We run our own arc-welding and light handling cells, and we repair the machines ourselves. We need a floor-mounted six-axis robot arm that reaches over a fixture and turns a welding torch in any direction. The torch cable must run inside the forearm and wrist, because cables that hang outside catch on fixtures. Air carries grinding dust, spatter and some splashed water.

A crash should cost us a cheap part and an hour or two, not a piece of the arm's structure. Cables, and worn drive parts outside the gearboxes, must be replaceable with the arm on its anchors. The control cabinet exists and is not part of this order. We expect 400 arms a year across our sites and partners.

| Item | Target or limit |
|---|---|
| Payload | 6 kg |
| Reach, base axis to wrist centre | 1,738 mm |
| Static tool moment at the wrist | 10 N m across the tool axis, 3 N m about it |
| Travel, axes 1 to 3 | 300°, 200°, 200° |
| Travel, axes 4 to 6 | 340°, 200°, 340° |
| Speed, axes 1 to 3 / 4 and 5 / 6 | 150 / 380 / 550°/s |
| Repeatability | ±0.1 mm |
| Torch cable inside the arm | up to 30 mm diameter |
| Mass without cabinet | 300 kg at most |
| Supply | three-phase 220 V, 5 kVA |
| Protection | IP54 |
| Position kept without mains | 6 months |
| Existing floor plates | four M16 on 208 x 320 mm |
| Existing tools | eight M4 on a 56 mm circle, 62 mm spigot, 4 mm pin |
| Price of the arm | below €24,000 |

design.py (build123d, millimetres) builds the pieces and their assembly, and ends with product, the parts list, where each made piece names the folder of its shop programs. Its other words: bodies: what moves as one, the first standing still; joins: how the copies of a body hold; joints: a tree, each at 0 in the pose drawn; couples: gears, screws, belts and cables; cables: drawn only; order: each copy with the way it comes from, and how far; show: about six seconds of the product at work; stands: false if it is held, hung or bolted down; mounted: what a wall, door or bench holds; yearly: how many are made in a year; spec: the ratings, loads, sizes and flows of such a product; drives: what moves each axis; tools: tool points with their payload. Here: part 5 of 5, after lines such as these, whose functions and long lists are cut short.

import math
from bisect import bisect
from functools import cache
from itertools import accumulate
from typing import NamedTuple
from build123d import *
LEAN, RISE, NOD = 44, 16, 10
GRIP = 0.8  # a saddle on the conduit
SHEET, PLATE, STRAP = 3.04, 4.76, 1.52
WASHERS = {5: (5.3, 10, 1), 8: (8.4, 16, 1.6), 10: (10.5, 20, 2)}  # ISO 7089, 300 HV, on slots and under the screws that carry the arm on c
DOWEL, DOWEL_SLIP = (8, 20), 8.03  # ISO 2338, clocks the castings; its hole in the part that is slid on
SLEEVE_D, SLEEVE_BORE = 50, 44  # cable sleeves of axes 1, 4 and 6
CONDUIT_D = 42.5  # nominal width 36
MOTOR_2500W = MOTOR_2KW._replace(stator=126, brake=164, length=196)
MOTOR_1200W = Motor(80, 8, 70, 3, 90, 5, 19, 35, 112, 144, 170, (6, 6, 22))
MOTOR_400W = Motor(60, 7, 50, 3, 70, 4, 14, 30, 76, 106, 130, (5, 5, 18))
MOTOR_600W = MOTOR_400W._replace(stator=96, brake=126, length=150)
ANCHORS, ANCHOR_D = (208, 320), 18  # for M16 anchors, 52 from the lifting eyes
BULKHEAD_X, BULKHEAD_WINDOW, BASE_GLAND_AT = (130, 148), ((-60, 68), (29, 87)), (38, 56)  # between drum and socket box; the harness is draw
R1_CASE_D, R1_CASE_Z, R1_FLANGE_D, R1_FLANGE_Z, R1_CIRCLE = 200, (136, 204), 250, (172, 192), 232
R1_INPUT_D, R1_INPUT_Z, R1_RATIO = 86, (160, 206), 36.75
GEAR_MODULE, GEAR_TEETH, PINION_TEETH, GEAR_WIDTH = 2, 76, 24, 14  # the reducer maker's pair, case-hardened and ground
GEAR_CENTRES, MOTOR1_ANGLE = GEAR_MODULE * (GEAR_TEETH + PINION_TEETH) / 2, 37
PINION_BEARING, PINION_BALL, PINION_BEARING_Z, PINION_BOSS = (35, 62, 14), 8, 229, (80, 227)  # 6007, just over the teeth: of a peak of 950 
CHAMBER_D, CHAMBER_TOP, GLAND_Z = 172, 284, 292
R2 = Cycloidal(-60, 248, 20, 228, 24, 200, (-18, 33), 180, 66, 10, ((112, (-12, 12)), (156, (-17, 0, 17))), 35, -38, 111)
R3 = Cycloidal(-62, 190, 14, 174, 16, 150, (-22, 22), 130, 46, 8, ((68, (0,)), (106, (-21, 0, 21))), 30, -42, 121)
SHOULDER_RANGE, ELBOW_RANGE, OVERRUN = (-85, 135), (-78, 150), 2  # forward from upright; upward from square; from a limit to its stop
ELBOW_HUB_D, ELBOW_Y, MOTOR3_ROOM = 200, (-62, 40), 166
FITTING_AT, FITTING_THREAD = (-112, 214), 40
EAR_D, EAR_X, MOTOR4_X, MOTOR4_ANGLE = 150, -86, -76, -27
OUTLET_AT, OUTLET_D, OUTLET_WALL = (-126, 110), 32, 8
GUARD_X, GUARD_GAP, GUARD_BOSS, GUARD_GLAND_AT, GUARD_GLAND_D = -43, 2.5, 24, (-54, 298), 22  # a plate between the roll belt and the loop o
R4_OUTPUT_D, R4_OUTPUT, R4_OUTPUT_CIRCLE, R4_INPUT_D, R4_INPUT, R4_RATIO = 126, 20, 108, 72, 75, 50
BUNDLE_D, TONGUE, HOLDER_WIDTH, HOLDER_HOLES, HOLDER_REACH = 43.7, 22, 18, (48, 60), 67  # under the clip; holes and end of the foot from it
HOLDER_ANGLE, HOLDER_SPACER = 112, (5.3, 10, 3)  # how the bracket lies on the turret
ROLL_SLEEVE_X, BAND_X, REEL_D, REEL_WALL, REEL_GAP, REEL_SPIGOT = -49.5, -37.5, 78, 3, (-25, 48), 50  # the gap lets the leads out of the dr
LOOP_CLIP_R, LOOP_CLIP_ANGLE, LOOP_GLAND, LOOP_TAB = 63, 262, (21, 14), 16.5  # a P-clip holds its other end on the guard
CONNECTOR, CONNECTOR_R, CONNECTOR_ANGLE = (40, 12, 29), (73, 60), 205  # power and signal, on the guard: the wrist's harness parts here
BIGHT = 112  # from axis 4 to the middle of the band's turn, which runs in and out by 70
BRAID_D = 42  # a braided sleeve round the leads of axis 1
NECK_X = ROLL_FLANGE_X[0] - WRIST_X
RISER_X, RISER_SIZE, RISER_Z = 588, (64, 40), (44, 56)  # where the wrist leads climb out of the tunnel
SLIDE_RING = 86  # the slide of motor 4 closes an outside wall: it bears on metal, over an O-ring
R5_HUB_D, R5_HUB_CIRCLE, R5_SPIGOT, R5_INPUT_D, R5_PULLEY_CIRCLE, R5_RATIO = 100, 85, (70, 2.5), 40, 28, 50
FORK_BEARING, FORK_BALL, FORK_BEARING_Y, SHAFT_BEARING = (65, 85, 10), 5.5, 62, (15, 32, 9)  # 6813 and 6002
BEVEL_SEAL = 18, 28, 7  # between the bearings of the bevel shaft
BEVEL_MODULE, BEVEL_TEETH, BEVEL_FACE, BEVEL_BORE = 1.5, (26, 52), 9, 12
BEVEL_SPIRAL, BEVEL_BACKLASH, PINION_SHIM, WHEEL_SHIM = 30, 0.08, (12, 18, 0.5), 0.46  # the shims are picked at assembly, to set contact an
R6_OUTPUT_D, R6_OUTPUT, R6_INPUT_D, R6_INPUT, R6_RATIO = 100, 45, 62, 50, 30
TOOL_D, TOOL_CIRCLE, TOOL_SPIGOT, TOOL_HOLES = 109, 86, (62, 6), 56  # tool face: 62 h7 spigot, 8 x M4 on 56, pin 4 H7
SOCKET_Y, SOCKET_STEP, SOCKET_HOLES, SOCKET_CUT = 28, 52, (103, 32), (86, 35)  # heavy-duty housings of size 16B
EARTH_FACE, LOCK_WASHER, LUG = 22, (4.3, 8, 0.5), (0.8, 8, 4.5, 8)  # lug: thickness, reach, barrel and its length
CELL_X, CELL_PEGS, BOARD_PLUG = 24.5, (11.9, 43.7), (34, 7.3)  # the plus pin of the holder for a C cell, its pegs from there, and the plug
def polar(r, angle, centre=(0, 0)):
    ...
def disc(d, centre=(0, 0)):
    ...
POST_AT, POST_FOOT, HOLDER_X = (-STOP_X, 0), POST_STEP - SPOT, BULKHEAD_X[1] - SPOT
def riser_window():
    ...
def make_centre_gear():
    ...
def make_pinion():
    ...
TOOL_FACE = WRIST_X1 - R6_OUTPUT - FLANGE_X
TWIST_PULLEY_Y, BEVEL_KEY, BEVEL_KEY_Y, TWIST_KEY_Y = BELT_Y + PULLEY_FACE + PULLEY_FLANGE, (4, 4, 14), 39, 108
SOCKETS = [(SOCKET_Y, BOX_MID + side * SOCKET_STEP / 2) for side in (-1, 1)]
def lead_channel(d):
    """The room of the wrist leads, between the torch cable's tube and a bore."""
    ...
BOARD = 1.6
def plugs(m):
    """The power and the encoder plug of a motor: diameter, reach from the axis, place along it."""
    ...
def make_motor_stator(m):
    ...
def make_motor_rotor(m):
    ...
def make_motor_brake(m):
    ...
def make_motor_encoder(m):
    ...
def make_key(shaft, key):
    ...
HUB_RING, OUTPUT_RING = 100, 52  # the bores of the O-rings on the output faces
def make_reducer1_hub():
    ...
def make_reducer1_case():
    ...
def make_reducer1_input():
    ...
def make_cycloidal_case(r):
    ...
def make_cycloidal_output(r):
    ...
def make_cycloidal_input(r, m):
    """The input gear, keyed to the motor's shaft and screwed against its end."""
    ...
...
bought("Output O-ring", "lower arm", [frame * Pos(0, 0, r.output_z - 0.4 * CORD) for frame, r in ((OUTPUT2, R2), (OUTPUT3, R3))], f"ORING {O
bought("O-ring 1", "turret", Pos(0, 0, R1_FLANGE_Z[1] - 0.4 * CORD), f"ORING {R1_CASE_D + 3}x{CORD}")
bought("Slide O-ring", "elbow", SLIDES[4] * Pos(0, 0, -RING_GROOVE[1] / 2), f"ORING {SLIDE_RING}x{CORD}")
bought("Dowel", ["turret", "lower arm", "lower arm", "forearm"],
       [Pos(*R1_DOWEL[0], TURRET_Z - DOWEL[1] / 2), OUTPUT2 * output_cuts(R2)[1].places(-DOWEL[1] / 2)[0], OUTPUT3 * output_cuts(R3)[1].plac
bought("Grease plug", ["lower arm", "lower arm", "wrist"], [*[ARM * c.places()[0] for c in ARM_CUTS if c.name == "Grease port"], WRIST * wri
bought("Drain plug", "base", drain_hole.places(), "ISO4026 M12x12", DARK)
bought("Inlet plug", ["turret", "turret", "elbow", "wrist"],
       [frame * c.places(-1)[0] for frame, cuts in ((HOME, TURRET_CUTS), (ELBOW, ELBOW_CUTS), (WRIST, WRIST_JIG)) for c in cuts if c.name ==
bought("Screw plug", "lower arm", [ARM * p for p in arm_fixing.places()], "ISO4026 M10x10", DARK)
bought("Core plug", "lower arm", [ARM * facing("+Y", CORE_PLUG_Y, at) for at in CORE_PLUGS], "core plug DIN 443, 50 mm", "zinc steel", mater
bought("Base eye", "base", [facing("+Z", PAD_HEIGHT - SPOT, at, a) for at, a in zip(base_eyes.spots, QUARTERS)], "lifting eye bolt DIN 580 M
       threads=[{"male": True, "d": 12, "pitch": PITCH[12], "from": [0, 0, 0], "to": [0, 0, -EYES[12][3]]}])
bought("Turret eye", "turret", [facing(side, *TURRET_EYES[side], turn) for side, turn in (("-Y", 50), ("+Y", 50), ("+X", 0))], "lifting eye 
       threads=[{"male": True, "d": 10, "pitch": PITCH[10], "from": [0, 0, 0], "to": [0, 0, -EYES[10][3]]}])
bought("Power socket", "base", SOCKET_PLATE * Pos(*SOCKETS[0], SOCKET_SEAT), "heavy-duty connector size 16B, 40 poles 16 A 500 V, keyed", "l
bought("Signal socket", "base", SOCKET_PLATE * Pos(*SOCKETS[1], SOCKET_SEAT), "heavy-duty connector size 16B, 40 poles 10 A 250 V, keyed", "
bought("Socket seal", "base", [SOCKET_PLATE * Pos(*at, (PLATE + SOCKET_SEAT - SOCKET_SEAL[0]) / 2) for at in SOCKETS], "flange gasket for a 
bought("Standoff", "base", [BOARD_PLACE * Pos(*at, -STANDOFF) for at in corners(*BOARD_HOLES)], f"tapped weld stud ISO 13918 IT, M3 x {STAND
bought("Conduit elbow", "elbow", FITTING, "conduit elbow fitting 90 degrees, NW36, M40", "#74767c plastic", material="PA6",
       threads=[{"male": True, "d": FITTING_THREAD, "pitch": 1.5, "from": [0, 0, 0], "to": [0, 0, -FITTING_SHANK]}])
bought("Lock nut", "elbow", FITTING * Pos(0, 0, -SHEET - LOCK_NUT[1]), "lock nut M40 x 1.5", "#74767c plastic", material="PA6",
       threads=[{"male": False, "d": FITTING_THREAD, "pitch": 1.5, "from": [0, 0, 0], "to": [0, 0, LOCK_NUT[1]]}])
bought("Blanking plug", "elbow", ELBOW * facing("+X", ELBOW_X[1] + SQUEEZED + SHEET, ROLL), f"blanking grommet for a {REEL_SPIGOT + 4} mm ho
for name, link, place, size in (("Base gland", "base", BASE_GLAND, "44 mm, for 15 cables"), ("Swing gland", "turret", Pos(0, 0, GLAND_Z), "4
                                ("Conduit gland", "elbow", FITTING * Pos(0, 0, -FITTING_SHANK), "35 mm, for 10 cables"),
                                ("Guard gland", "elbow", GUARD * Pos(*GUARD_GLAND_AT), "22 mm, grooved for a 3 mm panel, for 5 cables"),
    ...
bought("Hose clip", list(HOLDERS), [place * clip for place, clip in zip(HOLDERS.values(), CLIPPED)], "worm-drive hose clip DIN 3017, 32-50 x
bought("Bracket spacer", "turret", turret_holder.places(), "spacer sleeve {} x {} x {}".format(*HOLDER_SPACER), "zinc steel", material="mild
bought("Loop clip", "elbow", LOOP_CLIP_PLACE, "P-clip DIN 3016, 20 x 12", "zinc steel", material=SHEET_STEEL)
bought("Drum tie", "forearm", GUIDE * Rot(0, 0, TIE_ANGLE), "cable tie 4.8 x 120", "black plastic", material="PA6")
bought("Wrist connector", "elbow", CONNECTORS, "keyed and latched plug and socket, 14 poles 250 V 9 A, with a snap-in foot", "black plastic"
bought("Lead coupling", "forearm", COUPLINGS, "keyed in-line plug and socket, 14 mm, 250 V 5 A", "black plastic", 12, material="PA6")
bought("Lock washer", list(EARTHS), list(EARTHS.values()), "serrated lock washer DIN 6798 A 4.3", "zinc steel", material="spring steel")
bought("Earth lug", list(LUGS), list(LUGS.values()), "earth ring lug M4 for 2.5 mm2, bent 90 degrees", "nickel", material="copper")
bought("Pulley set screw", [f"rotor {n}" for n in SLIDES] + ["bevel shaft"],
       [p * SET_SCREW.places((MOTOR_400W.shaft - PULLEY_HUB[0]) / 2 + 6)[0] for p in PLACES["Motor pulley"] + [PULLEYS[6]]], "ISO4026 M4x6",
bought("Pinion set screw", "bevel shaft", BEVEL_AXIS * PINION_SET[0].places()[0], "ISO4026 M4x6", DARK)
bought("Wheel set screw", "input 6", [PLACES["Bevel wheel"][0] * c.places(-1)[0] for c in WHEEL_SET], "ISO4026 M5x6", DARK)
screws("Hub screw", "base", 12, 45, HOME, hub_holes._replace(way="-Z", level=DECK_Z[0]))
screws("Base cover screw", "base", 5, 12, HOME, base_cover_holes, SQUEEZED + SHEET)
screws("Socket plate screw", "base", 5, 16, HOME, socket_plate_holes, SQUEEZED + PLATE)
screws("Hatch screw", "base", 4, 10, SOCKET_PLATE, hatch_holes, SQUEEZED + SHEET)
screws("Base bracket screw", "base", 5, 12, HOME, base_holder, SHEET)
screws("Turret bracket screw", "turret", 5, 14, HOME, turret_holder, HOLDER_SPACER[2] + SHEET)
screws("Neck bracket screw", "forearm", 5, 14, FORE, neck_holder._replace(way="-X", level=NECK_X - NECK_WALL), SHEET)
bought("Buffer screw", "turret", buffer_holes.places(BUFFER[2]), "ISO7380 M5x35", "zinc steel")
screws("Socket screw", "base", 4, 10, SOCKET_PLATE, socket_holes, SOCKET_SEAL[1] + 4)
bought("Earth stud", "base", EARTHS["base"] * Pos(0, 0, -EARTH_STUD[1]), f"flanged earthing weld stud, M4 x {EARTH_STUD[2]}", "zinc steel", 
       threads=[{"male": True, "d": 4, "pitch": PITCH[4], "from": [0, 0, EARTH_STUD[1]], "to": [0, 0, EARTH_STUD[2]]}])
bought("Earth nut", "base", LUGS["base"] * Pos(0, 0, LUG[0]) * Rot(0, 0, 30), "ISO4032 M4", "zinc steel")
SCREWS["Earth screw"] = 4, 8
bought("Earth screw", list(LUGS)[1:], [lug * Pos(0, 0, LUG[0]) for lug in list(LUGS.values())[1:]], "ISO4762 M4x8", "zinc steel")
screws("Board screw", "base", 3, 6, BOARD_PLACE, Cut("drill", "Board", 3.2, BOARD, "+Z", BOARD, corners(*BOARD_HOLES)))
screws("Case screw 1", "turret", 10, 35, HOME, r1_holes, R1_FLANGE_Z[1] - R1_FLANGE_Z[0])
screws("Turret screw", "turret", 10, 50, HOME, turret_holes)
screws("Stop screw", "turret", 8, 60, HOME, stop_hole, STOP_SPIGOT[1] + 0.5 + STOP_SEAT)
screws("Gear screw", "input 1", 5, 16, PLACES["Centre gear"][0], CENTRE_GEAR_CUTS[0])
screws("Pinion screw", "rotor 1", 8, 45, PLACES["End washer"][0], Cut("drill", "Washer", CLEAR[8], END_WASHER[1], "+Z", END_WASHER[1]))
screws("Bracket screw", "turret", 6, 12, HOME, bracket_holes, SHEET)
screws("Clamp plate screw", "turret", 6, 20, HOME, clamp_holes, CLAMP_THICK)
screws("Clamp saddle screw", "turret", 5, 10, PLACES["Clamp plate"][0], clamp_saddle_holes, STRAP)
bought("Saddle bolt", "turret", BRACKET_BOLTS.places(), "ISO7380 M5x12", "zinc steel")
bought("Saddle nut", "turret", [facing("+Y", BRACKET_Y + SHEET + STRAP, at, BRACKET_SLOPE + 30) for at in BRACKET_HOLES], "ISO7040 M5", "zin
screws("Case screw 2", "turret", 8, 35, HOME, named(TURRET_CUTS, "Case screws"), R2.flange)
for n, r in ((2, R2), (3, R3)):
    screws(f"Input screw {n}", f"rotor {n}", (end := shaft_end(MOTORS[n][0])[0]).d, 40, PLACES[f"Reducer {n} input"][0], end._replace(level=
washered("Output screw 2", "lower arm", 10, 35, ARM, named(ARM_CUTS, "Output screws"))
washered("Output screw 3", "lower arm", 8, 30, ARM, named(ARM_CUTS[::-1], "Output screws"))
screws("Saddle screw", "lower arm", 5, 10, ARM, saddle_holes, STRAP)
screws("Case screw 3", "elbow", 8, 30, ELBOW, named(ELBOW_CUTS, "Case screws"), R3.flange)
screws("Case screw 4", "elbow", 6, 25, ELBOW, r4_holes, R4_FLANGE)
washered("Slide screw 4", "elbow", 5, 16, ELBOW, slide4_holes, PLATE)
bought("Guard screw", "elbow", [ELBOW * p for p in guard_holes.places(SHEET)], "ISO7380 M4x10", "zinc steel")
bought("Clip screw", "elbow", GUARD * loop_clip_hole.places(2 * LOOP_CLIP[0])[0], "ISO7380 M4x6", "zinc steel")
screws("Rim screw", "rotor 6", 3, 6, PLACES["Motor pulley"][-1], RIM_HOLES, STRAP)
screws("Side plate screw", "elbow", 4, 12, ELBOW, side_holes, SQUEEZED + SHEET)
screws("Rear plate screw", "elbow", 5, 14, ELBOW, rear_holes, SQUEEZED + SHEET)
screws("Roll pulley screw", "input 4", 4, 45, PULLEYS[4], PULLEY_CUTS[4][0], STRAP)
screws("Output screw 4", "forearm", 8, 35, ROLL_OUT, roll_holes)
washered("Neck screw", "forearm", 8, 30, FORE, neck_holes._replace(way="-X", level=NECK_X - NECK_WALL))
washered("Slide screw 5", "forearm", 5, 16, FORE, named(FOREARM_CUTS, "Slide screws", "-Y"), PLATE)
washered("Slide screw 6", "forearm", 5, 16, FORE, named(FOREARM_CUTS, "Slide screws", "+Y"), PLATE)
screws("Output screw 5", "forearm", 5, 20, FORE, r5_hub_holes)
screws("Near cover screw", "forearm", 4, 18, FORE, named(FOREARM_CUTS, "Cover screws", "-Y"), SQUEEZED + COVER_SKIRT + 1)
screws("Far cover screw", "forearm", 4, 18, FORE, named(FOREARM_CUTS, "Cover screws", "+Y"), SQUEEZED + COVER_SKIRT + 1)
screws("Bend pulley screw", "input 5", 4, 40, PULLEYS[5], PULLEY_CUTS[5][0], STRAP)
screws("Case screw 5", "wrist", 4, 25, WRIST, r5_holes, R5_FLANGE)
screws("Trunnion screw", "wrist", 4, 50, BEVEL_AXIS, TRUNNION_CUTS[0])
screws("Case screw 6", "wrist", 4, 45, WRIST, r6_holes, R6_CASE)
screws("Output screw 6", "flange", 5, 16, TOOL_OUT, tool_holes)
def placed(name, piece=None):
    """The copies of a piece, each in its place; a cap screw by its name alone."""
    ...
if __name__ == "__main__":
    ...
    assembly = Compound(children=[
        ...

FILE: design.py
        *placed("Motor 4 encoder", make_motor_encoder(MOTOR_600W)),  # Motor 4 encoder
        *placed("Motor 4 key", make_key(MOTOR_600W.shaft, MOTOR_600W.key)),  # Motor 4 key
        *placed("Motor 4 screw"),  # Motor 4 screw
        *placed("Motor 5 stator", make_motor_stator(MOTOR_400W)),  # Motor 5 stator
        *placed("Motor 5 rotor", make_motor_rotor(MOTOR_400W)),  # Motor 5 rotor
        *placed("Motor 5 brake", make_motor_brake(MOTOR_400W)),  # Motor 5 brake
        *placed("Motor 5 encoder", make_motor_encoder(MOTOR_400W)),  # Motor 5 encoder
        *placed("Motor 5 key", make_key(MOTOR_400W.shaft, MOTOR_400W.key)),  # Motor 5 key
        *placed("Motor 5 screw"),  # Motor 5 screw
        *placed("Motor 6 stator", make_motor_stator(MOTOR_400W)),  # Motor 6 stator
        *placed("Motor 6 rotor", make_motor_rotor(MOTOR_400W)),  # Motor 6 rotor
        *placed("Motor 6 brake", make_motor_brake(MOTOR_400W)),  # Motor 6 brake
        *placed("Motor 6 encoder", make_motor_encoder(MOTOR_400W)),  # Motor 6 encoder
        *placed("Motor 6 key", make_key(MOTOR_400W.shaft, MOTOR_400W.key)),  # Motor 6 key
        *placed("Motor 6 screw"),  # Motor 6 screw
        *placed("Reducer 1 case", make_reducer1_case()),  # Reducer 1 case
        *placed("Reducer 1 output", make_reducer1_hub()),  # Reducer 1 output
        *placed("Reducer 1 input", make_reducer1_input()),  # Reducer 1 input
        *placed("Reducer 2 case", make_cycloidal_case(R2)),  # Reducer 2 case
        *placed("Reducer 2 output", make_cycloidal_output(R2)),  # Reducer 2 output
        *placed("Reducer 2 input", make_cycloidal_input(R2, MOTOR_2500W)),  # Reducer 2 input
        *placed("Reducer 3 case", make_cycloidal_case(R3)),  # Reducer 3 case
        *placed("Reducer 3 output", make_cycloidal_output(R3)),  # Reducer 3 output
        *placed("Reducer 3 input", make_cycloidal_input(R3, MOTOR_1200W)),  # Reducer 3 input
        *placed("Reducer 4 case", make_reducer4_case()),  # Reducer 4 case
        *placed("Reducer 4 output", make_reducer4_output()),  # Reducer 4 output
        *placed("Reducer 4 input", make_reducer4_input()),  # Reducer 4 input
        *placed("Reducer 5 case", make_reducer5_case()),  # Reducer 5 case
        *placed("Reducer 5 output", make_reducer5_hub()),  # Reducer 5 output
        *placed("Reducer 5 input", make_reducer5_input()),  # Reducer 5 input
        *placed("Reducer 6 case", make_reducer6_case()),  # Reducer 6 case
        *placed("Reducer 6 output", make_reducer6_output()),  # Reducer 6 output
        *placed("Reducer 6 input", make_reducer6_input()),  # Reducer 6 input
        *placed("Centre gear", make_centre_gear()),  # Centre gear
        *placed("Pinion", make_pinion()),  # Pinion
        *placed("Pinion bearing inner ring", make_race(PINION_BEARING, PINION_BALL, False)),  # Pinion bearing inner ring
        *placed("Pinion bearing outer ring", make_race(PINION_BEARING, PINION_BALL, True)),  # Pinion bearing outer ring
        *placed("Bevel pinion", make_bevel_pinion()),  # Bevel pinion
        *placed("Bevel wheel", make_bevel_wheel()),  # Bevel wheel
        *placed("Pinion shim", make_ring(*PINION_SHIM)),  # Pinion shim
        *placed("Bevel key", make_key(BEVEL_BORE, BEVEL_KEY)),  # Bevel key
        *placed("Twist key", make_key(MOTOR_400W.shaft, MOTOR_400W.key)),  # Twist key
        *placed("Fork bearing inner ring", make_race(FORK_BEARING, FORK_BALL, False)),  # Fork bearing inner ring
        *placed("Fork bearing outer ring", make_race(FORK_BEARING, FORK_BALL, True)),  # Fork bearing outer ring
        *placed("Shaft bearing inner ring", make_inner_ring(SHAFT_BEARING)),  # Shaft bearing inner ring
        *placed("Shaft bearing outer ring", make_outer_ring(SHAFT_BEARING)),  # Shaft bearing outer ring
        *placed("Bevel seal", make_shaft_seal(*BEVEL_SEAL)),  # Bevel seal
        *placed("Roll belt", make_belt(4)),  # Roll belt
        *placed("Bend belt", make_belt(5)),  # Bend belt
        *placed("Twist belt", make_belt(6)),  # Twist belt
        *placed("Sleeve seal", make_shaft_seal(SLEEVE_D)),  # Sleeve seal
        *placed("Input seal 2", make_shaft_seal(R2.input_d)),  # Input seal 2
        *placed("O-ring 2", make_o_ring(R2.case_d + 3)),  # O-ring 2
        *placed("Input seal 3", make_shaft_seal(R3.input_d)),  # Input seal 3
        *placed("O-ring 3", make_o_ring(R3.case_d + 3)),  # O-ring 3
        *placed("Hub O-ring", make_o_ring(HUB_RING)),  # Hub O-ring
        *placed("Output O-ring", make_o_ring(OUTPUT_RING)),  # Output O-ring
        *placed("O-ring 1", make_o_ring(R1_CASE_D + 3)),  # O-ring 1
        *placed("Slide O-ring", make_o_ring(SLIDE_RING)),  # Slide O-ring
        *placed("Dowel", make_ring(0, *DOWEL)),  # Dowel
        *placed("Grease plug", make_set_screw(10, 10)),  # Grease plug
        *placed("Drain plug", make_set_screw(12, 12)),  # Drain plug
        *placed("Inlet plug", make_set_screw(10, 10)),  # Inlet plug
        *placed("Screw plug", make_set_screw(10, 10)),  # Screw plug
        *placed("Core plug", make_core_plug()),  # Core plug
        *placed("Base eye", make_eye(12)),  # Base eye
        *placed("Turret eye", make_eye(10)),  # Turret eye
        *placed("Power socket", make_socket()),  # Power socket
        *placed("Signal socket", make_socket()),  # Signal socket
        *placed("Socket seal", make_socket_seal()),  # Socket seal
        *placed("Standoff", make_standoff()),  # Standoff
        *placed("Conduit elbow", make_conduit_elbow()),  # Conduit elbow
        *placed("Lock nut", make_lock_nut()),  # Lock nut
        *placed("Blanking plug", make_blanking_plug()),  # Blanking plug
        *placed("Base gland", make_gland(disc(SLEEVE_BORE), SWING_SPOTS, TONGUE)),  # Base gland
        *placed("Swing gland", make_gland(disc(SLEEVE_BORE), SWING_SPOTS, SWING_GLAND)),  # Swing gland
        *placed("Conduit gland", make_gland(disc(FITTING_BORE), CONDUIT_SPOTS, 8)),  # Conduit gland
        *placed("Guard gland", make_guard_gland()),  # Guard gland
        *placed("Outlet gland", make_gland(disc(OUTLET_D), OUTLET_SPOTS, OUTLET_WALL)),  # Outlet gland
        *placed("Loop gland", make_gland(disc(LOOP_GLAND[0]), LOOP_SPOTS, LOOP_GLAND[1])),  # Loop gland
        *placed("Roll gland", make_gland(lead_channel(SLEEVE_BORE), ROLL_SPOTS, ROLL_GLAND)),  # Roll gland
        *placed("Riser gland", make_gland(riser_window(), RISER_SPOTS, RISER_Z[1] - RISER_Z[0])),  # Riser gland
        *placed("Hose clip", make_hose_clip()),  # Hose clip
        *placed("Bracket spacer", make_ring(*HOLDER_SPACER)),  # Bracket spacer
        *placed("Loop clip", make_loop_clip()),  # Loop clip
        *placed("Drum tie", make_drum_tie()),  # Drum tie
        *placed("Wrist connector", make_wrist_connector()),  # Wrist connector
        *placed("Lead coupling", make_coupling()),  # Lead coupling
        *placed("Lock washer", make_ring(*LOCK_WASHER)),  # Lock washer
        *placed("Earth lug", make_earth_lug()),  # Earth lug
        *placed("Pulley set screw", make_set_screw(4, 6)),  # Pulley set screw
        *placed("Pinion set screw", make_set_screw(4, 6)),  # Pinion set screw
        *placed("Wheel set screw", make_set_screw(5, 6)),  # Wheel set screw
        *placed("Hub screw"),  # Hub screw
        *placed("Base cover screw"),  # Base cover screw
        *placed("Socket plate screw"),  # Socket plate screw
        *placed("Hatch screw"),  # Hatch screw
        *placed("Base bracket screw"),  # Base bracket screw
        *placed("Turret bracket screw"),  # Turret bracket screw
        *placed("Neck bracket screw"),  # Neck bracket screw
        *placed("Buffer screw", make_button_screw(5, 35)),  # Buffer screw
        *placed("Socket screw"),  # Socket screw
        *placed("Earth stud", make_earth_stud()),  # Earth stud
        *placed("Earth nut", make_earth_nut()),  # Earth nut
        *placed("Earth screw"),  # Earth screw
        *placed("Board screw"),  # Board screw
        *placed("Case screw 1"),  # Case screw 1
        *placed("Turret screw"),  # Turret screw
        *placed("Stop screw"),  # Stop screw
        *placed("Gear screw"),  # Gear screw
        *placed("Pinion screw"),  # Pinion screw
        *placed("Bracket screw"),  # Bracket screw
        *placed("Clamp plate screw"),  # Clamp plate screw
        *placed("Clamp saddle screw"),  # Clamp saddle screw
        *placed("Saddle bolt", make_button_screw(5, 12)),  # Saddle bolt
        *placed("Saddle nut", make_stop_nut()),  # Saddle nut
        *placed("Case screw 2"),  # Case screw 2
        *placed("Input screw 2"),  # Input screw 2
        *placed("Input screw 3"),  # Input screw 3
        *placed("Output screw 2"),  # Output screw 2
        *placed("Output washer 2", make_ring(*WASHERS[10])),  # Output washer 2
        *placed("Output screw 3"),  # Output screw 3
        *placed("Output washer 3", make_ring(*WASHERS[8])),  # Output washer 3
        *placed("Saddle screw"),  # Saddle screw
        *placed("Case screw 3"),  # Case screw 3
        *placed("Case screw 4"),  # Case screw 4
        *placed("Slide screw 4"),  # Slide screw 4
        *placed("Slide washer 4", make_ring(*WASHERS[5])),  # Slide washer 4
        *placed("Guard screw", make_button_screw(4, 10)),  # Guard screw
        *placed("Clip screw", make_button_screw(4, 6)),  # Clip screw
        *placed("Rim screw"),  # Rim screw
        *placed("Side plate screw"),  # Side plate screw
        *placed("Rear plate screw"),  # Rear plate screw
        *placed("Roll pulley screw"),  # Roll pulley screw
        *placed("Output screw 4"),  # Output screw 4
        *placed("Neck screw"),  # Neck screw
        *placed("Neck washer", make_ring(*WASHERS[8])),  # Neck washer
        *placed("Slide screw 5"),  # Slide screw 5
        *placed("Slide washer 5", make_ring(*WASHERS[5])),  # Slide washer 5
        *placed("Slide screw 6"),  # Slide screw 6
        *placed("Slide washer 6", make_ring(*WASHERS[5])),  # Slide washer 6
        *placed("Output screw 5"),  # Output screw 5
        *placed("Near cover screw"),  # Near cover screw
        *placed("Far cover screw"),  # Far cover screw
        *placed("Bend pulley screw"),  # Bend pulley screw
        *placed("Case screw 5"),  # Case screw 5
        *placed("Trunnion screw"),  # Trunnion screw
        *placed("Case screw 6"),  # Case screw 6
        *placed("Output screw 6"),  # Output screw 6
    ])


# ---------------------------------------------------------------- Harness
def at(place, x=0, y=0, z=0):
    return (place * Pos(x, y, z)).position


def way(place, axis=(0, 0, 1)):
    return at(place, *axis) - at(place)


def rounded_run(body_name, corners_of_run, radius):
    """Points and headings along straight runs that are joined by bends of one radius."""
    p = [Vector(c) for c in corners_of_run]
    out = [(p[0], (p[1] - p[0]).normalized())]
    for a, b, c in zip(p, p[1:], p[2:]):
        u, v = (b - a).normalized(), (c - b).normalized()
        reach = radius * math.tan(math.radians(u.get_angle(v)) / 2)
        out += [(b - u * reach, u), (b + v * reach, v)]
    out.append((p[-1], (p[-1] - p[-2]).normalized()))
    return [(body_name, spot, heading) for k, (spot, heading) in enumerate(out) if k == 0 or (spot - out[k - 1][0]).length > 1]


def beside(path, up, offset):
    """The same way, at an offset (up, across) that doesn't twist; up is given at its end."""
    out = []
    for body_name, spot, heading in path[::-1]:
        up = (up - heading * up.dot(heading)).normalized()
        out.append((body_name, spot + up * offset[0] + heading.cross(up) * offset[1], heading))
    return out[::-1]


def guide(body_name, frame, spot, heading):
    return body_name, at(frame, *spot), way(frame, heading).normalized()


def arc(body_name, frame, centre, r, start, end):
    """Points and headings along an arc in the xy plane of a frame."""
    count, side = math.ceil(abs(end - start) / 45), math.copysign(90, end - start)
    return [guide(body_name, frame, polar(r, a, centre), polar(1, a + side)) for a in (start + (end - start) * k / count for k in range(count + 1))]


def base_loop():
    """The middle of the harness from the base gland, down onto the base cover, round the drum and up axis 1."""
    y, z = BASE_GLAND_AT
    gland, floor, inner, outer = Pos(0, 0, z), Pos(0, 0, BASE_LOOP_Z), BASE_LOOP_R - BASE_BEND, BASE_LOOP_R + BASE_BEND
    enter, leave = math.degrees(math.asin((y + BASE_BEND) / outer)), 360 + BASE_LOOP_ANGLE - math.degrees(math.asin(BASE_BEND / inner))
    sinking = guide("base", Pos(0, 0, (z + BASE_LOOP_Z) / 2), polar(BASE_LOOP_R, enter + 45), (*polar(1, enter + 135), -0.25))
    return [guide("base", gland, (HOLDER_X + SHEET, y), (-1, 0)), *arc("base", gland, polar(outer, enter), BASE_BEND, 270, 180 + enter), sinking,
            *arc("base", floor, (0, 0), BASE_LOOP_R, enter + 90, leave)[:-1], *arc("base", floor, polar(inner, leave), BASE_BEND, leave, 450 + BASE_LOOP_ANGLE),
            *arc("base", floor * Rot(0, 0, BASE_LOOP_ANGLE) * Rot(90, 0, 0), (BASE_BEND, BASE_BEND), BASE_BEND, 270, 180)]


def band(lead):
    """A wrist lead from its connector through the P-clip, round the bight and the drum, and into the channel of the guide tube."""
    (out, up), (y, z), lane = LOOP_SPOTS[lead], ROLL_SPOTS[lead], GUIDE * Pos(0, 0, LANES[lead])
    drum, lean = (REEL_D + LEADS[5, 0]) / 2, math.radians(LOOP_CLIP_ANGLE - MOTOR4_ANGLE - 270)
    turn, bend = (LOOP_CLIP_R + drum * math.cos(lean) - BIGHT * math.sin(lean)) / (1 + math.cos(lean)), drum - BAND_TURN[0]
    path = [guide("elbow", CONNECTORS[lead[1] % 2], (0, CONNECTOR[0] / 2, CONNECTOR_SPOTS[lead]), (0, 1, 0)),
            *[guide("elbow", LOOP_GLAND_PLACE, (out, up, along), (0, 0, -1)) for along in (LOOP_GLAND[1], 0)],
            guide("elbow", lane * Rot(0, 0, LOOP_CLIP_ANGLE), (LOOP_CLIP_R + out, BIGHT / 2), (0, 1)),
            *arc("elbow", lane * Rot(0, 0, MOTOR4_ANGLE), (BIGHT, drum - turn), turn, math.degrees(lean) - 90, 90),
            guide("elbow", lane, polar(drum, MOTOR4_ANGLE + 90), polar(1, MOTOR4_ANGLE + 180)), *arc("forearm", lane, (0, 0), drum, MOTOR4_ANGLE + 180, 360)[:-1],
            *arc("forearm", lane, (BAND_TURN[0], BAND_TURN[1] - bend), bend, 0, 90)]
    r = BAND_TURN[0] - y
    over = [guide("forearm", lane, (BAND_TURN[0] - r * math.sqrt(0.5), BAND_TURN[1], r * (math.sqrt(0.5) - 1)), (-1, 0, -1))] * (y < 1)  # clear of the torch cable's tube
    return [*path, *over, guide("forearm", lane, (y, z, -r), BACK)]


# The leads are robot cable for a twist of 360 degrees a metre. Between their clamps they are free for 0.98 m on axis 1 (170 degrees a metre).
# On axis 4 they don't twist: 190 degrees wind 140 of the band on or off the drum, and the bight takes that up
BACK, BAND_TURN = (0, 0, -1), (24, 17.5)  # where the leads, inside the drum, turn into the channel
BASE_LOOP, GLAND_TOP = base_loop(), GLAND_Z + SWING_GLAND
CLAMPED, SOCKET_BACK, LUG_END = (0, 0, (CONDUIT_D - GRIP) / 2), PLATE_X + SOCKET_SEAT - SOCKET_DEPTH, (LUG[1], 0, LUG[0] + LUG[3])
# Between its clamps the conduit bows outward: 600 long over axis 2, whose range takes 580 at most, and 500 over axis 3, which takes 480
# Its turn on the turret lies still between two saddles, at a radius of 65; a corrugated conduit of this width takes 60 when fixed.
CONDUIT = [guide("turret", CLAMP_SADDLE_PLACE, (0, 14, CLAMPED[2]), (0, -1, 0)), guide("turret", CLAMP_SADDLE_PLACE, (0, -8, CLAMPED[2]), (0, -1, 0)),
           *arc("turret", Pos(0, 0, 326), (196, -73), 65, 90, -90), guide("turret", BRACKET_SADDLE_PLACE, CLAMPED, (0, -1, 0)),
           guide("turret", HOME, (94, -140, 368), (-0.9, -0.15, 0.45)), guide("turret", HOME, (-60, -257, 415), (-0.7, -0.45, 0.55)),
           guide("lower arm", ARM, (60, -285, 13), (0.85, 0, 0.55)), guide("lower arm", ARM, (187, -232, 27), (0.75, 0.55, -0.3)),
           *[guide("lower arm", p, CLAMPED, (0, -1, 0)) for p in SADDLE_PLACES],
           guide("lower arm", ARM, (503, -243, 38), (0.3, -0.6, 0.75)), guide("elbow", ELBOW, (-187, -275, -42), (-0.15, 0.25, 0.95)),
           guide("elbow", FITTING, (FITTING_SPOUT + 10, 0, FITTING_RISE), (-1, 0, 0)), guide("elbow", FITTING, (FITTING_SPOUT - 30, 0, FITTING_RISE), (-1, 0, 0))]


def lead(n, kind):
    """The way of a lead, from its socket on the base to its plug on motor n or the earth lug of that motor's link; for the wrist, to its connector."""
    (x, y), radius, (motor, place) = SWING_SPOTS[n, kind], 3 * LEADS[n, kind] + 2, MOTORS[n]
    _, reach, level = plugs(motor)[kind % 2]
    plug = at(LUGS[CARRIERS[n]], *LUG_END) if kind == 2 else at(place, reach, 0, level)
    pin = (SOCKET_Y + 10 * n - 35, SOCKETS[kind % 2][1] + (11 if kind == 2 else 0))
    inward = Vector(*polar(-1, BASE_LOOP_ANGLE))
    loop, gland = beside(BASE_LOOP, inward, (inward.dot(Vector(x, y)), inward.cross(Vector(x, y)).Z)), at(BASE_GLAND, x, y)
    path = rounded_run("base", [(SOCKET_BACK, *pin), (SOCKET_BACK - 20, *pin), gland + Vector(20, 0, 0), at(BASE_GLAND, x, y, TONGUE)], radius) + loop[2:]
    rise = [(x, y, GLAND_Z), (x, y, GLAND_TOP + 1 + radius * (1 if n == 1 else 1.3))]
    if (n, kind) == (1, 2):
        return path + rounded_run("turret", [*rise, (-48, 70, rise[1][2]), (plug.X, plug.Y, rise[1][2]), plug], radius)
    if n == 1:
        turn = polar(100 + 2 * radius, MOTOR1_ANGLE + 90)
        return path + rounded_run("turret", [*rise, (*turn, rise[1][2]), at(place, 100 + 2 * radius, 0, level), plug], radius)
    if n == 2:
        before = at(place, reach + radius + 1, 0, level)
        return path + rounded_run("turret", [*rise, (-40, before.Y, before.Z), before, plug], radius)
    down, across = CONDUIT_SPOTS[n, kind]
    inside = beside(CONDUIT, way(FITTING), (down, across))
    _, mouth, heading = inside[0]
    path += rounded_run("turret", [*rise, mouth - heading * 52 + Vector(0, 0, (rise[1][2] - mouth.Z) / 2), mouth - heading * 8, mouth], radius)[:-1] + inside[:-1]
    enter = [inside[-1][1] + way(FITTING, (12, 0, 0)), at(FITTING, down, across, FITTING_RISE + down), at(FITTING, down, across, -FITTING_SHANK - (6 if n < 5 else 13))]
    if n < 5:
        x, z = OUTLET_AT[0] + OUTLET_SPOTS[n, kind][0], OUTLET_AT[1] + OUTLET_SPOTS[n, kind][1]
        clear = ELBOW_Y[1] + 8 + radius
        out = [at(ELBOW, -104 + 0.65 * across, -44 + 0.65 * down, FITTING_AT[1] - down), at(ELBOW, x, -36, z), at(ELBOW, x, clear, z)]
        last = plug + way(LUGS["elbow"], (0, 0, radius + 1)) if kind == 2 else at(place, reach + 2 * radius, 0, level)
        return path + rounded_run("elbow", [*enter, *out, last, plug], radius)
    gland, socket, high = GUARD * Pos(*GUARD_GLAND_AT) * Pos(*GUARD_SPOTS[n, kind]), CONNECTORS[kind % 2], CONNECTOR_SPOTS[n, kind]
    behind = [at(gland, z=SHEET + high), at(socket, 0, -CONNECTOR[0] / 2 - 10, high), at(socket, 0, -CONNECTOR[0] / 2, high)]
    return path + rounded_run("elbow", [*enter, at(gland, z=FITTING_AT[0] + 12 + across - GUARD_X), *behind], radius - 2)


def wrist_lead(n, kind):
    """The way of a lead of the wrist, from its connector to its motor or to the forearm's earth lug."""
    (y, z), x, radius, (motor, place) = ROLL_SPOTS[n, kind], RISER_SPOTS[n, kind][0], 3 * LEADS[n, kind] + 2, MOTORS[n]
    _, reach, level = plugs(motor)[kind % 2]
    path, plug = band((n, kind)), at(LUGS["forearm"], *LUG_END) if kind == 2 else at(place, reach, 0, level)
    climb = [at(FORE, NECK_X - 10, y, z), at(FORE, x, y, z), at(FORE, x, y, 100)]
    if kind == 2:
        x, _, z = at(FORE.inverse(), *plug)
        return path + rounded_run("forearm", [*climb, at(FORE, x, -66, z + 30), at(FORE, x, -120, z + 30), at(FORE, x, -120, z), plug], radius)
    if n == 5:
        return path + rounded_run("forearm", [*climb, at(COUPLINGS[kind], z=COUPLING_LENGTH + 18), at(COUPLINGS[kind], z=COUPLING_LENGTH)], radius)
    return path + rounded_run("forearm", [*climb, at(FORE, 500, at(FORE.inverse(), *plug).Y, 110), at(place, reach + 40, 0, level), plug], radius)


def flying_lead(kind):
    """A lead of motor 5, from its coupling, under motor 6, to its outlet."""
    (motor, place), coupling = MOTORS[5], COUPLINGS[kind]
    _, reach, level = plugs(motor)[kind]
    x, y, z = at(FORE.inverse() * place, reach + 18, 0, level)
    return rounded_run("forearm", [at(coupling), at(coupling, z=-14), at(FORE, 420, y, z), at(FORE, x, y, z), at(place, reach, 0, level)], 3 * LEADS[5, kind] + 2)


def cable(d, path, finish="black rubber"):
    return {"d": d, "finish": finish, "through": [[body_name, list(spot), list(heading)] for body_name, spot, heading in path]}


def box_lead(place, spot, pin_z, depth=24):
    """A single core in the socket box, from a spot on a terminal to a pin in the first row of a socket, in a bow of that depth."""
    start, pin = at(place, *spot), (SOCKET_Y - 34, pin_z)
    return rounded_run("base", [start, (SOCKET_BACK - depth, start.Y, start.Z), (SOCKET_BACK - depth, *pin), (SOCKET_BACK, *pin)], 12)


BATTERY_LEADS = [cable(1.5, box_lead(BOARD_PLACE, (BOARD_PLUG[0] - side * 1.25, BOARD_PLUG[1], BOARD), SOCKETS[1][1] + 8 - side * 3, 80), colour)
                 for side, colour in ((1, "red plastic"), (-1, "black plastic"))]  # long enough for the hatch to come off
EARTH_LEAD = cable(3.5, box_lead(LUGS["base"], LUG_END, SOCKETS[0][1] - 8), "green plastic")

# ---------------------------------------------------------------- Order of assembly
def put(names, frame=None, travel=60, axis=(0, 0, 1)):
    """One step: copies, whole pieces or a group, coming along an axis of the frame (of their own place, if none is given)."""
    names = [names] if isinstance(names, str) else names
    name, _, number = names[0].rpartition("-")
    frame = frame or (PLACES[names[0]][0] if names[0] in PLACES else PLACES[name][int(number) - 1])
    return {"put": [c for n in names for c in (copies(n) if n in PLACES else [n])], "from": list(way(frame, axis)), "travel": travel}


def first(*names):
    return {"put": [c for n in names for c in (copies(n) if n in PLACES else [n])]}


def drive_in(name):
    return put(name, travel=SCREWS[name][1] + 4)


def with_washers(name):
    return [put(name.replace("screw", "washer"), travel=14), drive_in(name)]


def looped(name):
    return first(name) | {"in_place": "wound"}


def earthed(k, screw):
    return [put(f"Lock washer-{k}", travel=20), put(f"Earth lug-{k}", travel=20), put(screw, travel=12)]


def group(name, *steps):
    return {"group": name, "steps": list(steps)}


def reducer(n):
    return [f"Reducer {n} {part}" for part in ("case", "output", "input")]


def keyed_motor(n):
    return [first(*[f"Motor {n} {part}" for part in ("stator", "rotor", "brake", "encoder")]), put(f"Motor {n} key", travel=12, axis=(1, 0, 0))]


def belt_motor(n):
    k = n - 3
    return [group(f"motor {n}", *keyed_motor(n), put(f"Motor slide-{k}", travel=40), drive_in(f"Motor {n} screw"), put(f"Motor pulley-{k}", travel=30), put(f"Pulley set screw-{k}", travel=12)),
            put(f"@motor {n}", MOTORS[n][1], 200)]


def tensioned(name, n):
    """The slide is drawn back with a spring balance, and locked beside the taut belt."""
    return [looped(name), *with_washers(f"Slide screw {n}")]


def coaxial_drive(n, frame):
    """The dowel is pressed into the reducer on the bench, with an anvil under the back of its output."""
    return [put(f"Input seal {n}", frame, 70, BACK), group(f"reducer {n}", first(*reducer(n)), put(f"Dowel-{n}", travel=20), put(f"O-ring {n}", frame, 50, BACK)),
            put(f"@reducer {n}", frame, 70), drive_in(f"Case screw {n}"),
            group(f"motor {n}", *keyed_motor(n)), put(f"@motor {n}", frame, 130, BACK), drive_in(f"Motor {n} screw"), drive_in(f"Input screw {n}"), put(f"Output O-ring-{n - 1}", travel=10)]


# The leads are drawn in, and their glands slipped over them, before the covers go on; the order holds no cables
ORDER = [
    first("Base"), put("Sleeve seal-1", HOME, 100), put("Hub O-ring", HOME, 40), put("Base eye", HOME, 30), put("Drain plug", travel=16), put("Bell mouth-1", travel=30),
    group("post", first("Stop post"), put("Swing buffer", travel=90, axis=BACK)), put("@post", POST_PLACE, 40),
    group("base clamp", first("Base gland"), put("Harness bracket-1", travel=30, axis=(1, 0, 0)), put("Hose clip-1", HOLDERS["base"], 20)),
    put("@base clamp", HOLDERS["base"], 40, BACK), drive_in("Base bracket screw"),
    group("reducer 1", first(*reducer(1)), put("O-ring 1", HOME, 30), put("Centre gear", HOME, 20), drive_in("Gear screw"),
          put("Gear housing", HOME, 80), drive_in("Case screw 1")),
    put("@reducer 1", HOME, 120), drive_in("Hub screw"),
    group("turret", first("Turret"), put("Inlet plug-1", travel=14), put("Inlet plug-2", travel=14), *earthed(2, "Earth screw-1"),
          put("Swing sleeve", HOME, 90, BACK), put("Dowel-1", HOME, 20, BACK), put("Swing stop", travel=40), drive_in("Stop screw")),
    put("@turret", HOME, 130), drive_in("Turret screw"), put("Swing gland", HOME, 30),
    put("Bracket spacer", travel=10), put("Harness bracket-2", travel=30), drive_in("Turret bracket screw"), put("Hose clip-2", travel=20),
    group("motor 1", *keyed_motor(1), group("pinion", first("Pinion"), put(["Pinion bearing inner ring", "Pinion bearing outer ring"], travel=70)),
          put("@pinion", ROTORS[1], 60), put("End washer", travel=20), drive_in("Pinion screw")),
    put("@motor 1", HOME, 120), drive_in("Motor 1 screw"),
    put("Clamp plate", travel=20), drive_in("Clamp plate screw"), put("Saddle-4", travel=30), drive_in("Clamp saddle screw"), *coaxial_drive(2, REDUCER2),
    put("Shoulder buffer", travel=30), put("Buffer screw", travel=40),
    group("bracket", first("Conduit bracket"), put("Saddle-3", travel=20), put("Saddle bolt", travel=16), put("Saddle nut", travel=12)), put("@bracket", HOME, 30), drive_in("Bracket screw"),
    *[put(copy, travel=25) for copy in copies("Turret eye")],
    group("lower arm", first("Lower arm"), put("Core plug", travel=20), put("Screw plug", travel=20), put("Stop ring", travel=20), put("Stop pin", travel=60)),
    put("@lower arm", REDUCER2, 50), *with_washers("Output screw 2"),
    group("elbow", first("Elbow housing"), put("Inlet plug-3", travel=14), put("Outlet gland", travel=20, axis=BACK), *earthed(3, "Earth screw-2"),
          *coaxial_drive(3, REDUCER3), put(reducer(4), REDUCER4, 130), drive_in("Case screw 4"),
          put("Roll pulley", travel=90), put("Roll pulley rim", travel=50), drive_in("Roll pulley screw"), put("Slide O-ring", travel=70), *belt_motor(4), *tensioned("Roll belt", 4),
          group("guard", first("Belt guard"), put("Guard gland", travel=12, axis=BACK)), put("@guard", GUARD, 40), put("Guard screw", travel=14)),
    put("@elbow", REDUCER3, 50, BACK), *with_washers("Output screw 3"), put(["Grease plug-1", "Grease plug-2"], travel=60),
    group("roll flange", first("Roll flange"), put("Roll sleeve", ROLL_OUT, 20, BACK), put("Dowel-4", ROLL_OUT, 20)), put("@roll flange", ROLL_OUT, 180), drive_in("Output screw 4"),
    put("Forearm", ROLL_OUT, 30), *with_washers("Neck screw"), put("Guide tube", travel=260), put("Roll gland", travel=40, axis=BACK),
    put("Harness bracket-3", travel=30), drive_in("Neck bracket screw"), put("Hose clip-3", travel=20), first("Drum tie") | {"in_place": "wound"},
    group("loop clip", first("Loop gland"), put("Loop clip", travel=20, axis=(0, 1, 0))), put("@loop clip", GUARD, 40), put("Clip screw", travel=12), put("Wrist connector", travel=40),
    put("Riser gland", travel=20, axis=BACK), *earthed(4, "Earth screw-3"),
    put(["Fork bearing inner ring", "Fork bearing outer ring"], BEVEL_AXIS, 50),  # pressed home by its outer ring
    group("wrist", first("Wrist housing"), put("Inlet plug-4", travel=14), put("Grease plug-3", travel=14), put("Sleeve seal-2", travel=40, axis=BACK), put("Bell mouth-2", travel=30),
          put(reducer(5), REDUCER5, 20), drive_in("Case screw 5")),
    {"put": ["@wrist"], "path": [list(way(FORE, (0, 3, 0))), list(way(FORE, (-160, 0, 0)))]}, drive_in("Output screw 5"),
    group("trunnion", first("Trunnion"), group("bevel shaft", first("Bevel shaft"), put(["Shaft bearing inner ring-1", "Shaft bearing outer ring-1"], BEVEL_AXIS, 40, BACK)),
          put("@bevel shaft", BEVEL_AXIS, 80, BACK), put("Bevel seal", BEVEL_AXIS, 50), put(["Shaft bearing inner ring-2", "Shaft bearing outer ring-2"], BEVEL_AXIS, 40), put("Pinion shim", BEVEL_AXIS, 30, BACK),
          put(["Bevel key", "Twist key"], BEVEL_AXIS, 40, (1, 0, 0)), put("Bevel pinion", BEVEL_AXIS, 30, BACK), put("Pinion set screw", travel=12),
          group("twist pulley", first("Twist pulley"), put("Twist pulley rim", travel=14)), put("@twist pulley", BEVEL_AXIS, 30), put("Pulley set screw-4", travel=12)),
    put("@trunnion", BEVEL_AXIS, 100), drive_in("Trunnion screw"),
    group("reducer 6", first(*reducer(6)), put("Wheel shim", REDUCER6, 10, BACK), put("Bevel wheel", REDUCER6, 30, BACK), *[put(copy, travel=12) for copy in copies("Wheel set screw")]),
    put("@reducer 6", REDUCER6, 100), drive_in("Case screw 6"),
    group("tool flange", first("Tool flange"), put("Wrist sleeve", TOOL_OUT, 20, BACK)), put("@tool flange", TOOL_OUT, 210), drive_in("Output screw 6"),
    put("Bend pulley", travel=40), put("Bend pulley rim", travel=20), drive_in("Bend pulley screw"),
    *belt_motor(5), *tensioned("Bend belt", 5), *belt_motor(6), *tensioned("Twist belt", 6), put("Motor pulley rim", travel=20), drive_in("Rim screw"), put("Lead coupling", FORE, 80, (0, -1, 0)),
    put(["Saddle-1", "Saddle-2"], travel=30), drive_in("Saddle screw"),
    group("side plate", first("Side plate"), put("Conduit elbow", travel=20), put("Lock nut", travel=20, axis=BACK), put("Conduit gland", travel=20, axis=BACK)),
    put("Side gasket", travel=20), put("@side plate", FITTING, 30), drive_in("Side plate screw"),
    put("Rear gasket", travel=20), put("Rear plate", travel=20), drive_in("Rear plate screw"), put("Blanking plug", travel=10),
    put("Gasket-1", HUB5, 30), put("Near cover", HUB5, 40), drive_in("Near cover screw"), put("Gasket-2", HUB5, 30, BACK), put("Far cover", HUB5, 40, BACK), drive_in("Far cover screw"),
    group("socket plate", first("Socket plate"), put("Earth stud", travel=20), put("Socket seal", travel=10), put(["Power socket", "Signal socket"], travel=30), drive_in("Socket screw"),
          *earthed(1, "Earth nut")),
    put("Socket gasket", travel=20), put("@socket plate", SOCKET_PLATE, 50), drive_in("Socket plate screw"), put("Base gasket", travel=20), put("Base cover", travel=20), drive_in("Base cover screw"),
    group("hatch", first("Battery hatch"), put("Standoff", travel=20), put("Battery board", travel=20), drive_in("Board screw")),
    put("Hatch gasket", travel=20), put("@hatch", SOCKET_PLATE, 60), drive_in("Hatch screw"),
]


def hinge(name, on, moves, frame, limits=None, axis=(0, 0, 1)):
    return {"name": name, "type": "hinge", "on": on, "moves": moves, "at": list(at(frame)), "axis": list(way(frame, axis))} | ({"range": limits} if limits else {})


def geared(follows, drive, ratio, n, turning="output"):
    return {"follows": follows, "drive": drive, "ratio": ratio, "between": [f"Reducer {n} input-1", f"Reducer {n} {turning}-1"], "unit": True}


def drive(joint, n, rated, peak, speed):
    return {"joint": joint, "by": [f"Motor {n} stator-1", f"Motor {n} rotor-1"], "rated": rated, "peak": peak, "speed": speed, "brake": True}


ELBOW_DOWN = LEAN - RISE  # from the forearm square to the lower arm
product = {
    "name": "Six-axis industrial robot arm",
    "yearly": 400,
    "pieces": PIECES,
    "bodies": BODIES,
    "joins": [[a, b, "press"] for a, b in (
        ("Swing sleeve-1", "Turret-1"), ("Roll sleeve-1", "Roll flange-1"), ("Wrist sleeve-1", "Tool flange-1"),
        ("Sleeve seal-1", "Base-1"), ("Sleeve seal-2", "Wrist housing-1"), ("Input seal 2-1", "Turret-1"), ("Input seal 3-1", "Elbow housing-1"),
        ("Dowel-1", "Turret-1"), ("Dowel-2", "Reducer 2 output-1"), ("Dowel-3", "Reducer 3 output-1"), ("Dowel-4", "Roll flange-1"),
        ("Stop pin-1", "Lower arm-1"), ("Stop post-1", "Base-1"), ("Swing buffer-1", "Stop post-1"), ("Twist pulley rim-1", "Twist pulley-1"),
        ("Bell mouth-1", "Base-1"), ("Bell mouth-2", "Wrist housing-1"), ("Bevel seal-1", "Trunnion-1"), ("Pinion bearing inner ring-1", "Pinion-1"),
        ("Swing gland-1", "Swing sleeve-1"), ("Conduit gland-1", "Conduit elbow-1"), ("Outlet gland-1", "Elbow housing-1"), ("Riser gland-1", "Forearm-1"),
        ("Fork bearing outer ring-1", "Forearm-1"), *[(copy, "Bevel shaft-1") for copy in copies("Shaft bearing inner ring")])]
    + [[copy, "Battery hatch-1", "weld"] for copy in copies("Standoff")] + [["Earth stud-1", "Socket plate-1", "weld"]]
    + [[copy, "Lower arm-1", "glue"] for copy in copies("Core plug")] + [["Blanking plug-1", "Rear plate-1", "snap"], ["Guard gland-1", "Belt guard-1", "snap"]]
    + [[clip, held, "clamp"] for clip, *both in zip(copies("Hose clip"), copies("Harness bracket"), copies("Base gland", "Swing gland", "Roll gland")) for held in both]
    + [["Hose clip-3", "Guide tube-1", "clamp"], ["Loop clip-1", "Loop gland-1", "clamp"], ["Drum tie-1", "Guide tube-1", "tie"]]
    + [[copy, "Belt guard-1", "snap"] for copy in copies("Wrist connector")],

    "joints": [
        hinge("swing", "base", "turret", Pos(0, 0, R1_FLANGE_Z[0]), [-168, 168]),  # the swing stop meets its buffer at 169
        hinge("shoulder", "turret", "lower arm", REDUCER2, [LEAN + a for a in SHOULDER_RANGE]),
        hinge("elbow", "lower arm", "elbow", REDUCER3, [ELBOW_DOWN + a for a in ELBOW_RANGE], BACK),
        hinge("roll", "elbow", "forearm", REDUCER4, [-190, 190]),
        hinge("bend", "forearm", "wrist", REDUCER5, [-110 - NOD, 130 - NOD]),
        hinge("twist", "wrist", "flange", REDUCER6, [-190, 190]),
        hinge("input 1", "turret", "input 1", Pos(0, 0, R1_FLANGE_Z[0])),
        *[hinge(f"rotor {n}", CARRIERS[n], f"rotor {n}", ROTORS[n]) for n in MOTORS],
        hinge("input 4", "elbow", "input 4", REDUCER4),
        hinge("input 5", "forearm", "input 5", HUB5),
        hinge("input 6", "wrist", "input 6", REDUCER6),
        hinge("bevel shaft", "wrist", "bevel shaft", BEVEL_AXIS * Pos(0, 0, FORK_BEARING_Y)),
    ],
    "couples": [
        geared("input 1", "swing", -R1_RATIO, 1),
        {"follows": "rotor 1", "drive": "input 1", "ratio": GEAR_TEETH / PINION_TEETH, "between": ["Pinion-1", "Centre gear-1"]},
        geared("rotor 2", "shoulder", R2.ratio, 2),
        geared("rotor 3", "elbow", R3.ratio, 3),
        geared("input 4", "roll", -R4_RATIO, 4),
        {"follows": "rotor 4", "drive": "input 4", "between": ["Motor pulley-1", "Roll pulley-1"], "belt": "Roll belt-1"},
        geared("input 5", "bend", -R5_RATIO, 5, "case"),
        {"follows": "rotor 5", "drive": "input 5", "between": ["Motor pulley-2", "Bend pulley-1"], "belt": "Bend belt-1"},
        geared("input 6", "twist", -R6_RATIO, 6),
        {"follows": "bevel shaft", "drive": "input 6", "ratio": -BEVEL_TEETH[1] / BEVEL_TEETH[0], "between": ["Bevel pinion-1", "Bevel wheel-1"]},
        {"follows": "rotor 6", "drive": "bevel shaft", "between": ["Motor pulley-3", "Twist pulley-1"], "belt": "Twist belt-1"},  # rotor 6 also turns with the bend, which the controller makes up for
    ],
    # Axes 1 to 3: motor torque x ratio (116, 111, 121) x 0.7 to 0.85, and no more than the reducer bears.
    # Axes 4 to 6: the torque at the reducer's input, less its drag, x ratio x 0.8. Roll (1.91 x 50/30 - 1.4) x 50 x 0.8 = 71 N m,
    # bend (1.27 x 40/30 - 0.7) x 50 x 0.8 = 40, twist (1.27 x 25/30 x 2 - 1.06) x 30 x 0.8 = 25.
    "drives": [drive("swing", 1, 800, 2000, 180), drive("shoulder", 2, 1070, 2400, 180), drive("elbow", 3, 410, 1000, 205),
               drive("roll", 4, 70, 200, 430), drive("bend", 5, 32, 95, 430), drive("twist", 6, 22, 65, 630) | {"with": "bend"}],
    "tools": [{"on": "Tool flange-1", "at": list(at(TOOL_OUT, z=TOOL_FACE)), "payload_kg": 6}],
    # Supply, all from the controller's cabinet, whose stop circuit cuts the drives and drops the brakes:
    #   motors   3 x 220 V from drives 1 to 6, by the power socket (16 A a pole, 30 A for a peak): 10, 13, 7, 4.5, 2.6 and 2.6 A
    #   brakes   24 V, 3.2 A in all, from the drives' brake outputs, by the power socket, on a pair in each motor's power cable
    #   encoders 5 V, 0.9 A in all, and a serial pair to each drive, by the signal socket and each motor's encoder cable
    #   backup   3.6 V, 1 mA, from the 8.5 Ah lithium cell on the battery board, by the battery leads to the encoder cables at the signal socket;
    #            it lasts a year without mains, and a 0.47 F capacitor holds the encoders for six minutes while it is changed
    #   earth    from the power socket, by a core of its own to the lug on socket plate, turret, elbow and forearm, and in each power cable to its motor
    # Breakers and fuses for all of these are in the cabinet; on the board a diode and a resistor guard the cell against charge and short circuit.
    # Power cables: 4 x 1.5 mm2 (motors 1, 2), 4 x 1 (3), 4 x 0.5 (4 to 6). Those of motors 3 to 6 run in the conduit.
    # The leads of the wrist part at two connectors behind the elbow's rear plate. The signal one has a spare pair for a service cell, which holds the encoders meanwhile.
    # Each cable is drawn as one strand, without its cores and its mating plugs
    "cables": [cable(CONDUIT_D, CONDUIT, "black plastic"), cable(BRAID_D, [*BASE_LOOP[1:], guide("turret", HOME, (0, 0, GLAND_Z), (0, 0, 1))], "black plastic"),
               *[cable(LEADS[n, kind], run(n, kind), "green plastic" if kind == 2 else "black rubber") for run, leads in ((lead, LEADS), (wrist_lead, WRIST_LEADS)) for n, kind in leads],
               *[cable(LEADS[5, kind], flying_lead(kind)) for kind in (0, 1)], *BATTERY_LEADS, EARTH_LEAD],
    "order": ORDER,
    "show": [{"move": {"swing": -35, "shoulder": 50, "elbow": -10, "bend": 60}, "seconds": 1.5},
             {"move": {"swing": -35, "shoulder": 80, "elbow": 15, "roll": -40, "bend": 50, "twist": -100}, "seconds": 1},
             {"move": {"swing": 35, "shoulder": 80, "elbow": 15, "roll": 40, "bend": 50, "twist": 100}, "seconds": 2, "steady": True},
             {"move": {"swing": 0, "shoulder": 0, "elbow": 0, "roll": 0, "bend": 0, "twist": 0}, "seconds": 1.5}],
    "stands": False,
    "mounted": ["Base-1"],
    "spec": {"grams": 225000,
             "volts": 220, "watts": 5000, "ip": 54, "mates": [["Base-1", "holes {}x{}".format(*ANCHORS)], ["Tool flange-1", f"PCD {TOOL_HOLES}"]]},
}
